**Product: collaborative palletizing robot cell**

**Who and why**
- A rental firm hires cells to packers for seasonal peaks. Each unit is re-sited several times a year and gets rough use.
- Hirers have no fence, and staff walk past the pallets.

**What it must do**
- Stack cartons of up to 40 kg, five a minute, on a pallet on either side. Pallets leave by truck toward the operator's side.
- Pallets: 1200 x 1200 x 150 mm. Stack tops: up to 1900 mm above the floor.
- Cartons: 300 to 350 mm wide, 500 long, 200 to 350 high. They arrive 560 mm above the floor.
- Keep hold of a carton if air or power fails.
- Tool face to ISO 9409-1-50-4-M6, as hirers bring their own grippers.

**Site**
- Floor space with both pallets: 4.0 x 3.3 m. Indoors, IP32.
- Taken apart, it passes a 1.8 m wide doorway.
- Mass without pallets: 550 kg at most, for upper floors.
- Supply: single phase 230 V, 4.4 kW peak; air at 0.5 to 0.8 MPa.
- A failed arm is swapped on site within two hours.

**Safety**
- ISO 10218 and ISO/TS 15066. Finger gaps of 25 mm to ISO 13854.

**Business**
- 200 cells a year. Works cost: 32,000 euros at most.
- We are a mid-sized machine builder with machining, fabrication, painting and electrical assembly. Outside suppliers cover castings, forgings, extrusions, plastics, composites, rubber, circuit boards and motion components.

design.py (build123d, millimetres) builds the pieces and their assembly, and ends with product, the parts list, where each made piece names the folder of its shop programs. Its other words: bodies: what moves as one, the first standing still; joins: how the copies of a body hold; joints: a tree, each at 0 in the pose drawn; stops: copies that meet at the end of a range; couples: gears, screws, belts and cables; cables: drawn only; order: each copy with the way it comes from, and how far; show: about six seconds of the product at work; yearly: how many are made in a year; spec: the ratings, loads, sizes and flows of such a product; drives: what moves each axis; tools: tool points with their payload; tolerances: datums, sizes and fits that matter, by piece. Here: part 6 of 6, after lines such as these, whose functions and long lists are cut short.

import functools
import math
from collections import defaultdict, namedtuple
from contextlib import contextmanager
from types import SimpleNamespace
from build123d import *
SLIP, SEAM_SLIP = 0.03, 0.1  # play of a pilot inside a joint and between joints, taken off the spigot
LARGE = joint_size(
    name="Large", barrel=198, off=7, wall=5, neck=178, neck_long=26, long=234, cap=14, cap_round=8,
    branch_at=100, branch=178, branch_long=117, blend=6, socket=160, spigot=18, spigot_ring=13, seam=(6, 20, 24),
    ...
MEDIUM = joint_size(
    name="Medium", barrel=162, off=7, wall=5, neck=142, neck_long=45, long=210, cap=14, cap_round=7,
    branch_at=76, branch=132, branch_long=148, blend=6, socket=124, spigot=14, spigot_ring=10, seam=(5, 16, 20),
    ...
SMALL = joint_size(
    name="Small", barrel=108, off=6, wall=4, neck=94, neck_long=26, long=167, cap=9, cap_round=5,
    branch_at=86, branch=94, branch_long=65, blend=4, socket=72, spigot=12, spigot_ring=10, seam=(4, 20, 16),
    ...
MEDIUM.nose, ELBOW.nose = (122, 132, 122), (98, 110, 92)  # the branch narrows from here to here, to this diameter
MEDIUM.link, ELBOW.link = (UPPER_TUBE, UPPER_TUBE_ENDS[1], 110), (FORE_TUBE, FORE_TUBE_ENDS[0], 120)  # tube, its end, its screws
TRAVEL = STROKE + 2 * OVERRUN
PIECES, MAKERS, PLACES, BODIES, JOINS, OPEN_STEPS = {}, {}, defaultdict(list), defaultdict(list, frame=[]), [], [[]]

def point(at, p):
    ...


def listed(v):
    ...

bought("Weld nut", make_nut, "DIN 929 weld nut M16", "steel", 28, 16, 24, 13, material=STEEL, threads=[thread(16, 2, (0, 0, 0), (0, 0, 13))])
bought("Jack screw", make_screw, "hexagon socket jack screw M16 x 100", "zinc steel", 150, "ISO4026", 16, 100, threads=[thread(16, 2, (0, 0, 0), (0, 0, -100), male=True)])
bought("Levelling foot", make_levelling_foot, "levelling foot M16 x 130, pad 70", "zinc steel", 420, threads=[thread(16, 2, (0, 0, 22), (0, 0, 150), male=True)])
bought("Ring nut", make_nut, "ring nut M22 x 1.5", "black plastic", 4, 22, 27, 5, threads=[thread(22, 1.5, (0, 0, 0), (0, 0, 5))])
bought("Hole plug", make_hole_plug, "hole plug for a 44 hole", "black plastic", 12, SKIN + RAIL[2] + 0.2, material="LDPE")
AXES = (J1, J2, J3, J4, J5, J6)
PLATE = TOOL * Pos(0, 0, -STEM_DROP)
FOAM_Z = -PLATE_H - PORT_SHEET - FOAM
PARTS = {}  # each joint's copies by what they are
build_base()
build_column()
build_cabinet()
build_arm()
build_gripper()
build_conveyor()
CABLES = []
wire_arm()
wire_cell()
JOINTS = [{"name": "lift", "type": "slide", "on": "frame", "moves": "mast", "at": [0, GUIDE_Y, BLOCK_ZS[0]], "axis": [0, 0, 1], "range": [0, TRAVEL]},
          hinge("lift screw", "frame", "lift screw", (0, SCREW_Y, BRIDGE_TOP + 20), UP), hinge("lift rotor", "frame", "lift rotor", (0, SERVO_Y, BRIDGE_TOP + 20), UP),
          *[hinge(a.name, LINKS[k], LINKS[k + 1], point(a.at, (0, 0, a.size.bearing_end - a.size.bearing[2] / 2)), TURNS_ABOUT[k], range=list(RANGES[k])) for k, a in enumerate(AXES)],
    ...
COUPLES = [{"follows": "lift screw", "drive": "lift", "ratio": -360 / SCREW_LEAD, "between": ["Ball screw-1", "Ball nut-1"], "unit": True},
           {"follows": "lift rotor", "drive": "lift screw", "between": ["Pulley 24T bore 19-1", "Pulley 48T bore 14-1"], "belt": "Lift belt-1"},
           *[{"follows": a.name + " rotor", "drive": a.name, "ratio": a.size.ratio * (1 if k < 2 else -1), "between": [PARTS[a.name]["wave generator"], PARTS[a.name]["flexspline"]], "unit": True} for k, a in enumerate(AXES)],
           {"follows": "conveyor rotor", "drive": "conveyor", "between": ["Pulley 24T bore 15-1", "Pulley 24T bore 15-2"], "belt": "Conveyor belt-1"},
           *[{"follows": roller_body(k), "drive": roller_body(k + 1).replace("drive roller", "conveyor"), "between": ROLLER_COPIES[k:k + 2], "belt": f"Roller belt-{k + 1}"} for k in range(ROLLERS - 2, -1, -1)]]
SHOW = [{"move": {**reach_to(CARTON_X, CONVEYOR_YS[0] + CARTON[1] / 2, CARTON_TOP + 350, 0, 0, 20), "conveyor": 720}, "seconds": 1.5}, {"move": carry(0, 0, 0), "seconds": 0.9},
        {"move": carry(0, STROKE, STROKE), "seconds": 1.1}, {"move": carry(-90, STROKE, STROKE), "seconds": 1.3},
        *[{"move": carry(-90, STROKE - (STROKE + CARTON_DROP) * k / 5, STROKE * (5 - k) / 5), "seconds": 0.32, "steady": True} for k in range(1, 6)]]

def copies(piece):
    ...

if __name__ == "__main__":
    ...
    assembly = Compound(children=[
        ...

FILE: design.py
        *copies("Medium bearing plate"),  # Medium bearing plate
        *copies("Medium motor case"),  # Medium motor case
        *copies("Medium encoder cup"),  # Medium encoder cup
        *copies("Medium rotor shaft"),  # Medium rotor shaft
        *copies("Medium phase pin"),  # Medium phase pin
        *copies("Medium circular spline"),  # Medium circular spline
        *copies("Medium flexspline"),  # Medium flexspline
        *copies("Medium wave generator"),  # Medium wave generator
        *copies("Medium output bearing inner ring"),  # Medium output bearing inner ring
        *copies("Medium rotor bearing inner ring"),  # Medium rotor bearing inner ring
        *copies("Medium output bearing outer ring"),  # Medium output bearing outer ring
        *copies("Medium rotor bearing outer ring"),  # Medium rotor bearing outer ring
        *copies("Medium lip seal"),  # Medium lip seal
        *copies("Medium inner lip seal"),  # Medium inner lip seal
        *copies("Medium friction shim"),  # Medium friction shim
        *copies("Medium stator"),  # Medium stator
        *copies("Medium rotor"),  # Medium rotor
        *copies("Medium wave washer"),  # Medium wave washer
        *copies("Medium brake"),  # Medium brake
        *copies("Medium brake disc"),  # Medium brake disc
        *copies("Medium support bush"),  # Medium support bush
        *copies("Medium motor encoder"),  # Medium motor encoder
        *copies("Medium motor encoder ring"),  # Medium motor encoder ring
        *copies("Medium joint encoder"),  # Medium joint encoder
        *copies("Medium joint encoder ring"),  # Medium joint encoder ring
        *copies("Small housing"),  # Small housing
        *copies("Small bearing nut"),  # Small bearing nut
        *copies("Small heat block"),  # Small heat block
        *copies("Small gap pad"),  # Small gap pad
        *copies("Small cap"),  # Small cap
        *copies("Small seam band"),  # Small seam band
        *copies("Small output flange"),  # Small output flange
        *copies("Small hub"),  # Small hub
        *copies("Small cable tube"),  # Small cable tube
        *copies("Small bearing plate"),  # Small bearing plate
        *copies("Small motor case"),  # Small motor case
        *copies("Small encoder cup"),  # Small encoder cup
        *copies("Small rotor shaft"),  # Small rotor shaft
        *copies("Small drive board"),  # Small drive board
        *copies("Small phase pin"),  # Small phase pin
        *copies("Small phase socket"),  # Small phase socket
        *copies("Small circular spline"),  # Small circular spline
        *copies("Small flexspline"),  # Small flexspline
        *copies("Small wave generator"),  # Small wave generator
        *copies("Small output bearing inner ring"),  # Small output bearing inner ring
        *copies("Small rotor bearing inner ring"),  # Small rotor bearing inner ring
        *copies("Small output bearing outer ring"),  # Small output bearing outer ring
        *copies("Small rotor bearing outer ring"),  # Small rotor bearing outer ring
        *copies("Small lip seal"),  # Small lip seal
        *copies("Small inner lip seal"),  # Small inner lip seal
        *copies("Small friction shim"),  # Small friction shim
        *copies("Small stator"),  # Small stator
        *copies("Small rotor"),  # Small rotor
        *copies("Small wave washer"),  # Small wave washer
        *copies("Small brake"),  # Small brake
        *copies("Small brake disc"),  # Small brake disc
        *copies("Small support bush"),  # Small support bush
        *copies("Small motor encoder"),  # Small motor encoder
        *copies("Small motor encoder ring"),  # Small motor encoder ring
        *copies("Small joint encoder"),  # Small joint encoder
        *copies("Small joint encoder ring"),  # Small joint encoder ring
        *copies("Power terminal"),  # Power terminal
        *copies("Ring lug"),  # Ring lug
        *copies("Foot band"),  # Foot band
        *copies("Dowel 6x16"),  # Dowel 6x16
        *copies("Arm foot"),  # Arm foot
        *copies("Cap screw M12x35, thread lock"),  # Cap screw M12x35, thread lock
        *copies("Dowel 8x20"),  # Dowel 8x20
        *copies("Cap screw M14x25, thread lock"),  # Cap screw M14x25, thread lock
        *copies("Cap screw M4x16, thread lock"),  # Cap screw M4x16, thread lock
        *copies("Large seam O-ring"),  # Large seam O-ring
        *copies("Cap screw M8x30, thread lock"),  # Cap screw M8x30, thread lock
        *copies("Cap screw M8x55, thread lock"),  # Cap screw M8x55, thread lock
        *copies("Cap screw M2.5x12, thread lock"),  # Cap screw M2.5x12, thread lock
        *copies("Cap screw M5x35, thread lock"),  # Cap screw M5x35, thread lock
        *copies("Standoff M3x10"),  # Standoff M3x10
        *copies("Cap screw M3x8, thread lock"),  # Cap screw M3x8, thread lock
        *copies("Countersunk screw M6x20, thread lock"),  # Countersunk screw M6x20, thread lock
        *copies("Arm connector"),  # Arm connector
        *copies("Standoff M5x31"),  # Standoff M5x31
        *copies("Dowel 4x16"),  # Dowel 4x16
        *copies("Cap screw M10x20, thread lock"),  # Cap screw M10x20, thread lock
        *copies("Cap screw M3x16, thread lock"),  # Cap screw M3x16, thread lock
        *copies("Medium seam O-ring"),  # Medium seam O-ring
        *copies("Cap screw M6x45, thread lock"),  # Cap screw M6x45, thread lock
        *copies("Cap screw M4x35, thread lock"),  # Cap screw M4x35, thread lock
        *copies("Upper arm tube"),  # Upper arm tube
        *copies("Countersunk screw M4x16, thread lock"),  # Countersunk screw M4x16, thread lock
        *copies("Upper arm sleeve"),  # Upper arm sleeve
        *copies("Countersunk screw M4x30, thread lock"),  # Countersunk screw M4x30, thread lock
        *copies("Elbow housing"),  # Elbow housing
        *copies("Forearm tube"),  # Forearm tube
        *copies("Countersunk screw M4x10, thread lock"),  # Countersunk screw M4x10, thread lock
        *copies("Wrist sleeve"),  # Wrist sleeve
        *copies("Small seam O-ring"),  # Small seam O-ring
        *copies("Countersunk screw M5x16, thread lock"),  # Countersunk screw M5x16, thread lock
        *copies("Dowel 3x12"),  # Dowel 3x12
        *copies("Cap screw M4x30, thread lock"),  # Cap screw M4x30, thread lock
        *copies("Cap screw M3x30, thread lock"),  # Cap screw M3x30, thread lock
        *copies("Countersunk screw M4x20, thread lock"),  # Countersunk screw M4x20, thread lock
        *copies("Tool flange"),  # Tool flange
        *copies("Tool air coupling"),  # Tool air coupling
        *copies("Tool socket"),  # Tool socket
        *copies("Cap screw M5x8, thread lock"),  # Cap screw M5x8, thread lock
        *copies("Large cap O-ring"),  # Large cap O-ring
        *copies("Countersunk screw M3x8, thread lock"),  # Countersunk screw M3x8, thread lock
        *copies("Medium cap O-ring"),  # Medium cap O-ring
        *copies("Small cap O-ring"),  # Small cap O-ring
        *copies("Stem"),  # Stem
        *copies("Stem head"),  # Stem head
        *copies("Stem foot"),  # Stem foot
        *copies("Vacuum plate"),  # Vacuum plate
        *copies("Ejector"),  # Ejector
        *copies("Ejector O-ring"),  # Ejector O-ring
        *copies("Air pipe"),  # Air pipe
        *copies("Port plate"),  # Port plate
        *copies("Port check valve"),  # Port check valve
        *copies("Countersunk screw M3x10, thread lock"),  # Countersunk screw M3x10, thread lock
        *copies("Foam pad"),  # Foam pad
        *copies("Conveyor leg"),  # Conveyor leg
        *copies("Leg plate"),  # Leg plate
        *copies("Conveyor brace"),  # Conveyor brace
        *copies("End stop"),  # End stop
        *copies("Motor hanger"),  # Motor hanger
        *copies("Guide bracket"),  # Guide bracket
        *copies("Swing arm"),  # Swing arm
        *copies("Cross tie"),  # Cross tie
        *copies("Head tie"),  # Head tie
        *copies("Docking tie"),  # Docking tie
        *copies("Roller"),  # Roller
        *copies("Roller axle"),  # Roller axle
        *copies("Drive roller"),  # Drive roller
        *copies("Flange bearing"),  # Flange bearing
        *copies("Flange bearing inner ring"),  # Flange bearing inner ring
        *copies("Roller belt"),  # Roller belt
        *copies("Conveyor belt"),  # Conveyor belt
        *copies("Conveyor gear motor"),  # Conveyor gear motor
        *copies("Conveyor motor shaft"),  # Conveyor motor shaft
        *copies("Left conveyor side"),  # Left conveyor side
        *copies("Button screw M6x20, thread lock"),  # Button screw M6x20, thread lock
        *copies("Cap screw M8x20, thread lock"),  # Cap screw M8x20, thread lock
        *copies("Conveyor spine"),  # Conveyor spine

        *copies("Cap screw M8x60, thread lock"),  # Cap screw M8x60, thread lock
        *copies("Right conveyor side"),  # Right conveyor side
        *copies("Set screw M4x4, thread lock"),  # Set screw M4x4, thread lock
        *copies("Button screw M6x16, thread lock"),  # Button screw M6x16, thread lock
        *copies("Pulley 24T bore 15"),  # Pulley 24T bore 15
        *copies("Key for shaft 15"),  # Key for shaft 15
        *copies("Standoff M5x50"),  # Standoff M5x50
        *copies("Belt guard"),  # Belt guard
        *copies("Low guide"),  # Low guide
        *copies("Countersunk screw M6x45, thread lock"),  # Countersunk screw M6x45, thread lock
        *copies("Washer M6"),  # Washer M6
        *copies("Nip cover"),  # Nip cover
        *copies("Button screw M6x8, thread lock"),  # Button screw M6x8, thread lock
        *copies("High guide"),  # High guide
        *copies("Guide nut, thread lock"),  # Guide nut, thread lock
        *copies("Button screw M8x20, thread lock"),  # Button screw M8x20, thread lock
        *copies("Carton sensor"),  # Carton sensor
        *copies("Docking spacer"),  # Docking spacer
        *copies("Cap screw M8x80, thread lock"),  # Cap screw M8x80, thread lock
        *copies("Pallet"),  # Pallet
        *copies("Carton"),  # Carton
    ])

product = {
    "name": "Collaborative palletizing robot cell with lift, 40 kg",
    "yearly": 200,
    "pieces": PIECES,
    "bodies": dict(BODIES),
    "joins": JOINS,
    "joints": JOINTS,
    "couples": COUPLES,
    "stops": [{"joint": "lift", "at": 0, "between": ["Nut plate-1", "Buffer-1"]}, {"joint": "lift", "at": TRAVEL, "between": ["Nut plate-1", "Buffer-3"]}],
    "drives": [{"joint": "lift", "by": ["Lift servo-1", "Lift servo shaft-1"], "rated": 2600, "peak": 7000, "speed": 200, "brake": True},
               *[{"joint": a.name, "by": [PARTS[a.name]["stator"], PARTS[a.name]["rotor"]], "rated": a.size.rated, "peak": a.size.peak, "speed": a.size.speed, "brake": True} for a in AXES],
               {"joint": "conveyor", "by": ["Conveyor gear motor-1", "Conveyor motor shaft-1"], "rated": 8, "peak": 12, "speed": 570}],
    "tools": [{"on": "Foam pad-1", "at": listed(point(PLATE, (0, 0, FOAM_Z))), "payload_kg": 40}],
    # Mains, 230 V 20 A: inlet, isolator, breaker, filter; then the 24 V supply behind its own breaker, and two contactors in series ahead of the drives.
    # Earth: from the inlet to the terminal block, and from there to studs on base, cabinet, service panel and column; the conveyor's comes with its motor cable.
    # Stop: the red button, or the robot controller's safety output, drops the safety relay. At once it tells the robot controller and the lift drive to brake, and the programmable controller to halt the conveyor;
    #   0.5 s later it takes the lift's torque off and opens both mains contactors and the rail contactor, whose mirror contact makes the chopper empty the rail, so that every brake closes. Only the blue button resets it.
    # Brake release: the discharge line runs from the mirror contact through the key switch to the chopper. The key, turned to release, breaks it, so that the resistor is off the rail, and keeps the contactors open.
    #   The white button, held, then feeds 48 V 2 A from the battery: six boards (0.4 A) and the one brake chosen on the screen (0.42 A), with its motor shorted as a damper.
    # 48 V 62 A: arm supply, rail contactor, brake chopper (16 mm2); from there 50 A breaker and 10 mm2 to base, shoulder and elbow, board to board; 20 A breaker and 2.5 mm2 past those to the three wrist joints.
    #   The controller holds the tool to 1.2 m/s and the rail to 50 A: raising 40 kg at that speed takes about 25 A, and an axis gives its peak torque only below half its top speed.
    # Each joint's board drives its motor and its brake, reads both encoders, and speaks CAN with the robot controller; the last board also reads the vacuum switch and works the release valve.
    #   Phases: 10 mm2 and 70 A pins for base, shoulder (49 A rated, 69 at peak) and elbow (31 and 43); 1.5 mm2 and 25 A pins for the wrists (10 and 18). The board measures each phase and limits its heating.
    #   Both encoders are absolute (SSI), so after every stop a drive knows its rotor's angle at once, and builds up the holding torque before its brake opens.
    # 230 V 10 A behind the contactors and the drive breaker: the lift drive with the servo's power, brake and encoder cables, the screw's brake and encoder (the drive closes both brakes when screw and motor disagree) and both limit switches; the inverter with the conveyor's motor.
    # 24 V 10 A: battery buffer with robot controller and touchscreen, safety relay, fan, and the programmable controller with green button, lamps, pallet and carton sensors and air valve.
    # Air, 0.5 to 0.8 MPa, 360 NL/min: inlet, shut-off valve, filter, pressure switch, non-return valve, regulator and valve, 12 x 8 hose through the chain, 8 x 6 through all six joints, tool coupling, pipe in the stem, ejector.
    #   0.5 MPa at the inlet leaves 0.39 at the ejector, which needs 0.35. The valve keeps its state without power. No hose enters the switchgear's room.
    # Reserve: the booster fills the receiver with filtered air to 0.95 MPa. The switch reads the supply itself; when that drops, the reserve's regulator opens at 0.47 MPa (0.37 at the ejector).
    #   15 L x 4.8 bar are 72 NL, or 9 s with the cooling of the air, against 8 s for the whole loaded move. The dump valve empties receiver and arm, and blows the receiver's water out.
    # Cables end at their socket or on the face of their unit; the plugs on their ends, and the lugs in the cabinet, are left out
    "cables": CABLES,
    "tolerances": {f"{j.name} housing": {"general": "ISO 2768-mK", "datums": [[j.neck / 2 - 1, 0, 0], [(j.bearing[1] + SLIP) / 2, 0, j.bearing_end - 4]],
                                         "features": [{"at": [(j.bearing[1] + SLIP) / 2, 0, j.bearing_end - 4], "size": "JS7", "ra": 0.8}]} for j in (LARGE, MEDIUM, SMALL)},
    "order": OPEN_STEPS[0],
    "show": SHOW,
    "spec": {"grams": 415000, "volts": 230, "watts": 4400, "ip": 32},  # the arm alone is IP54
}
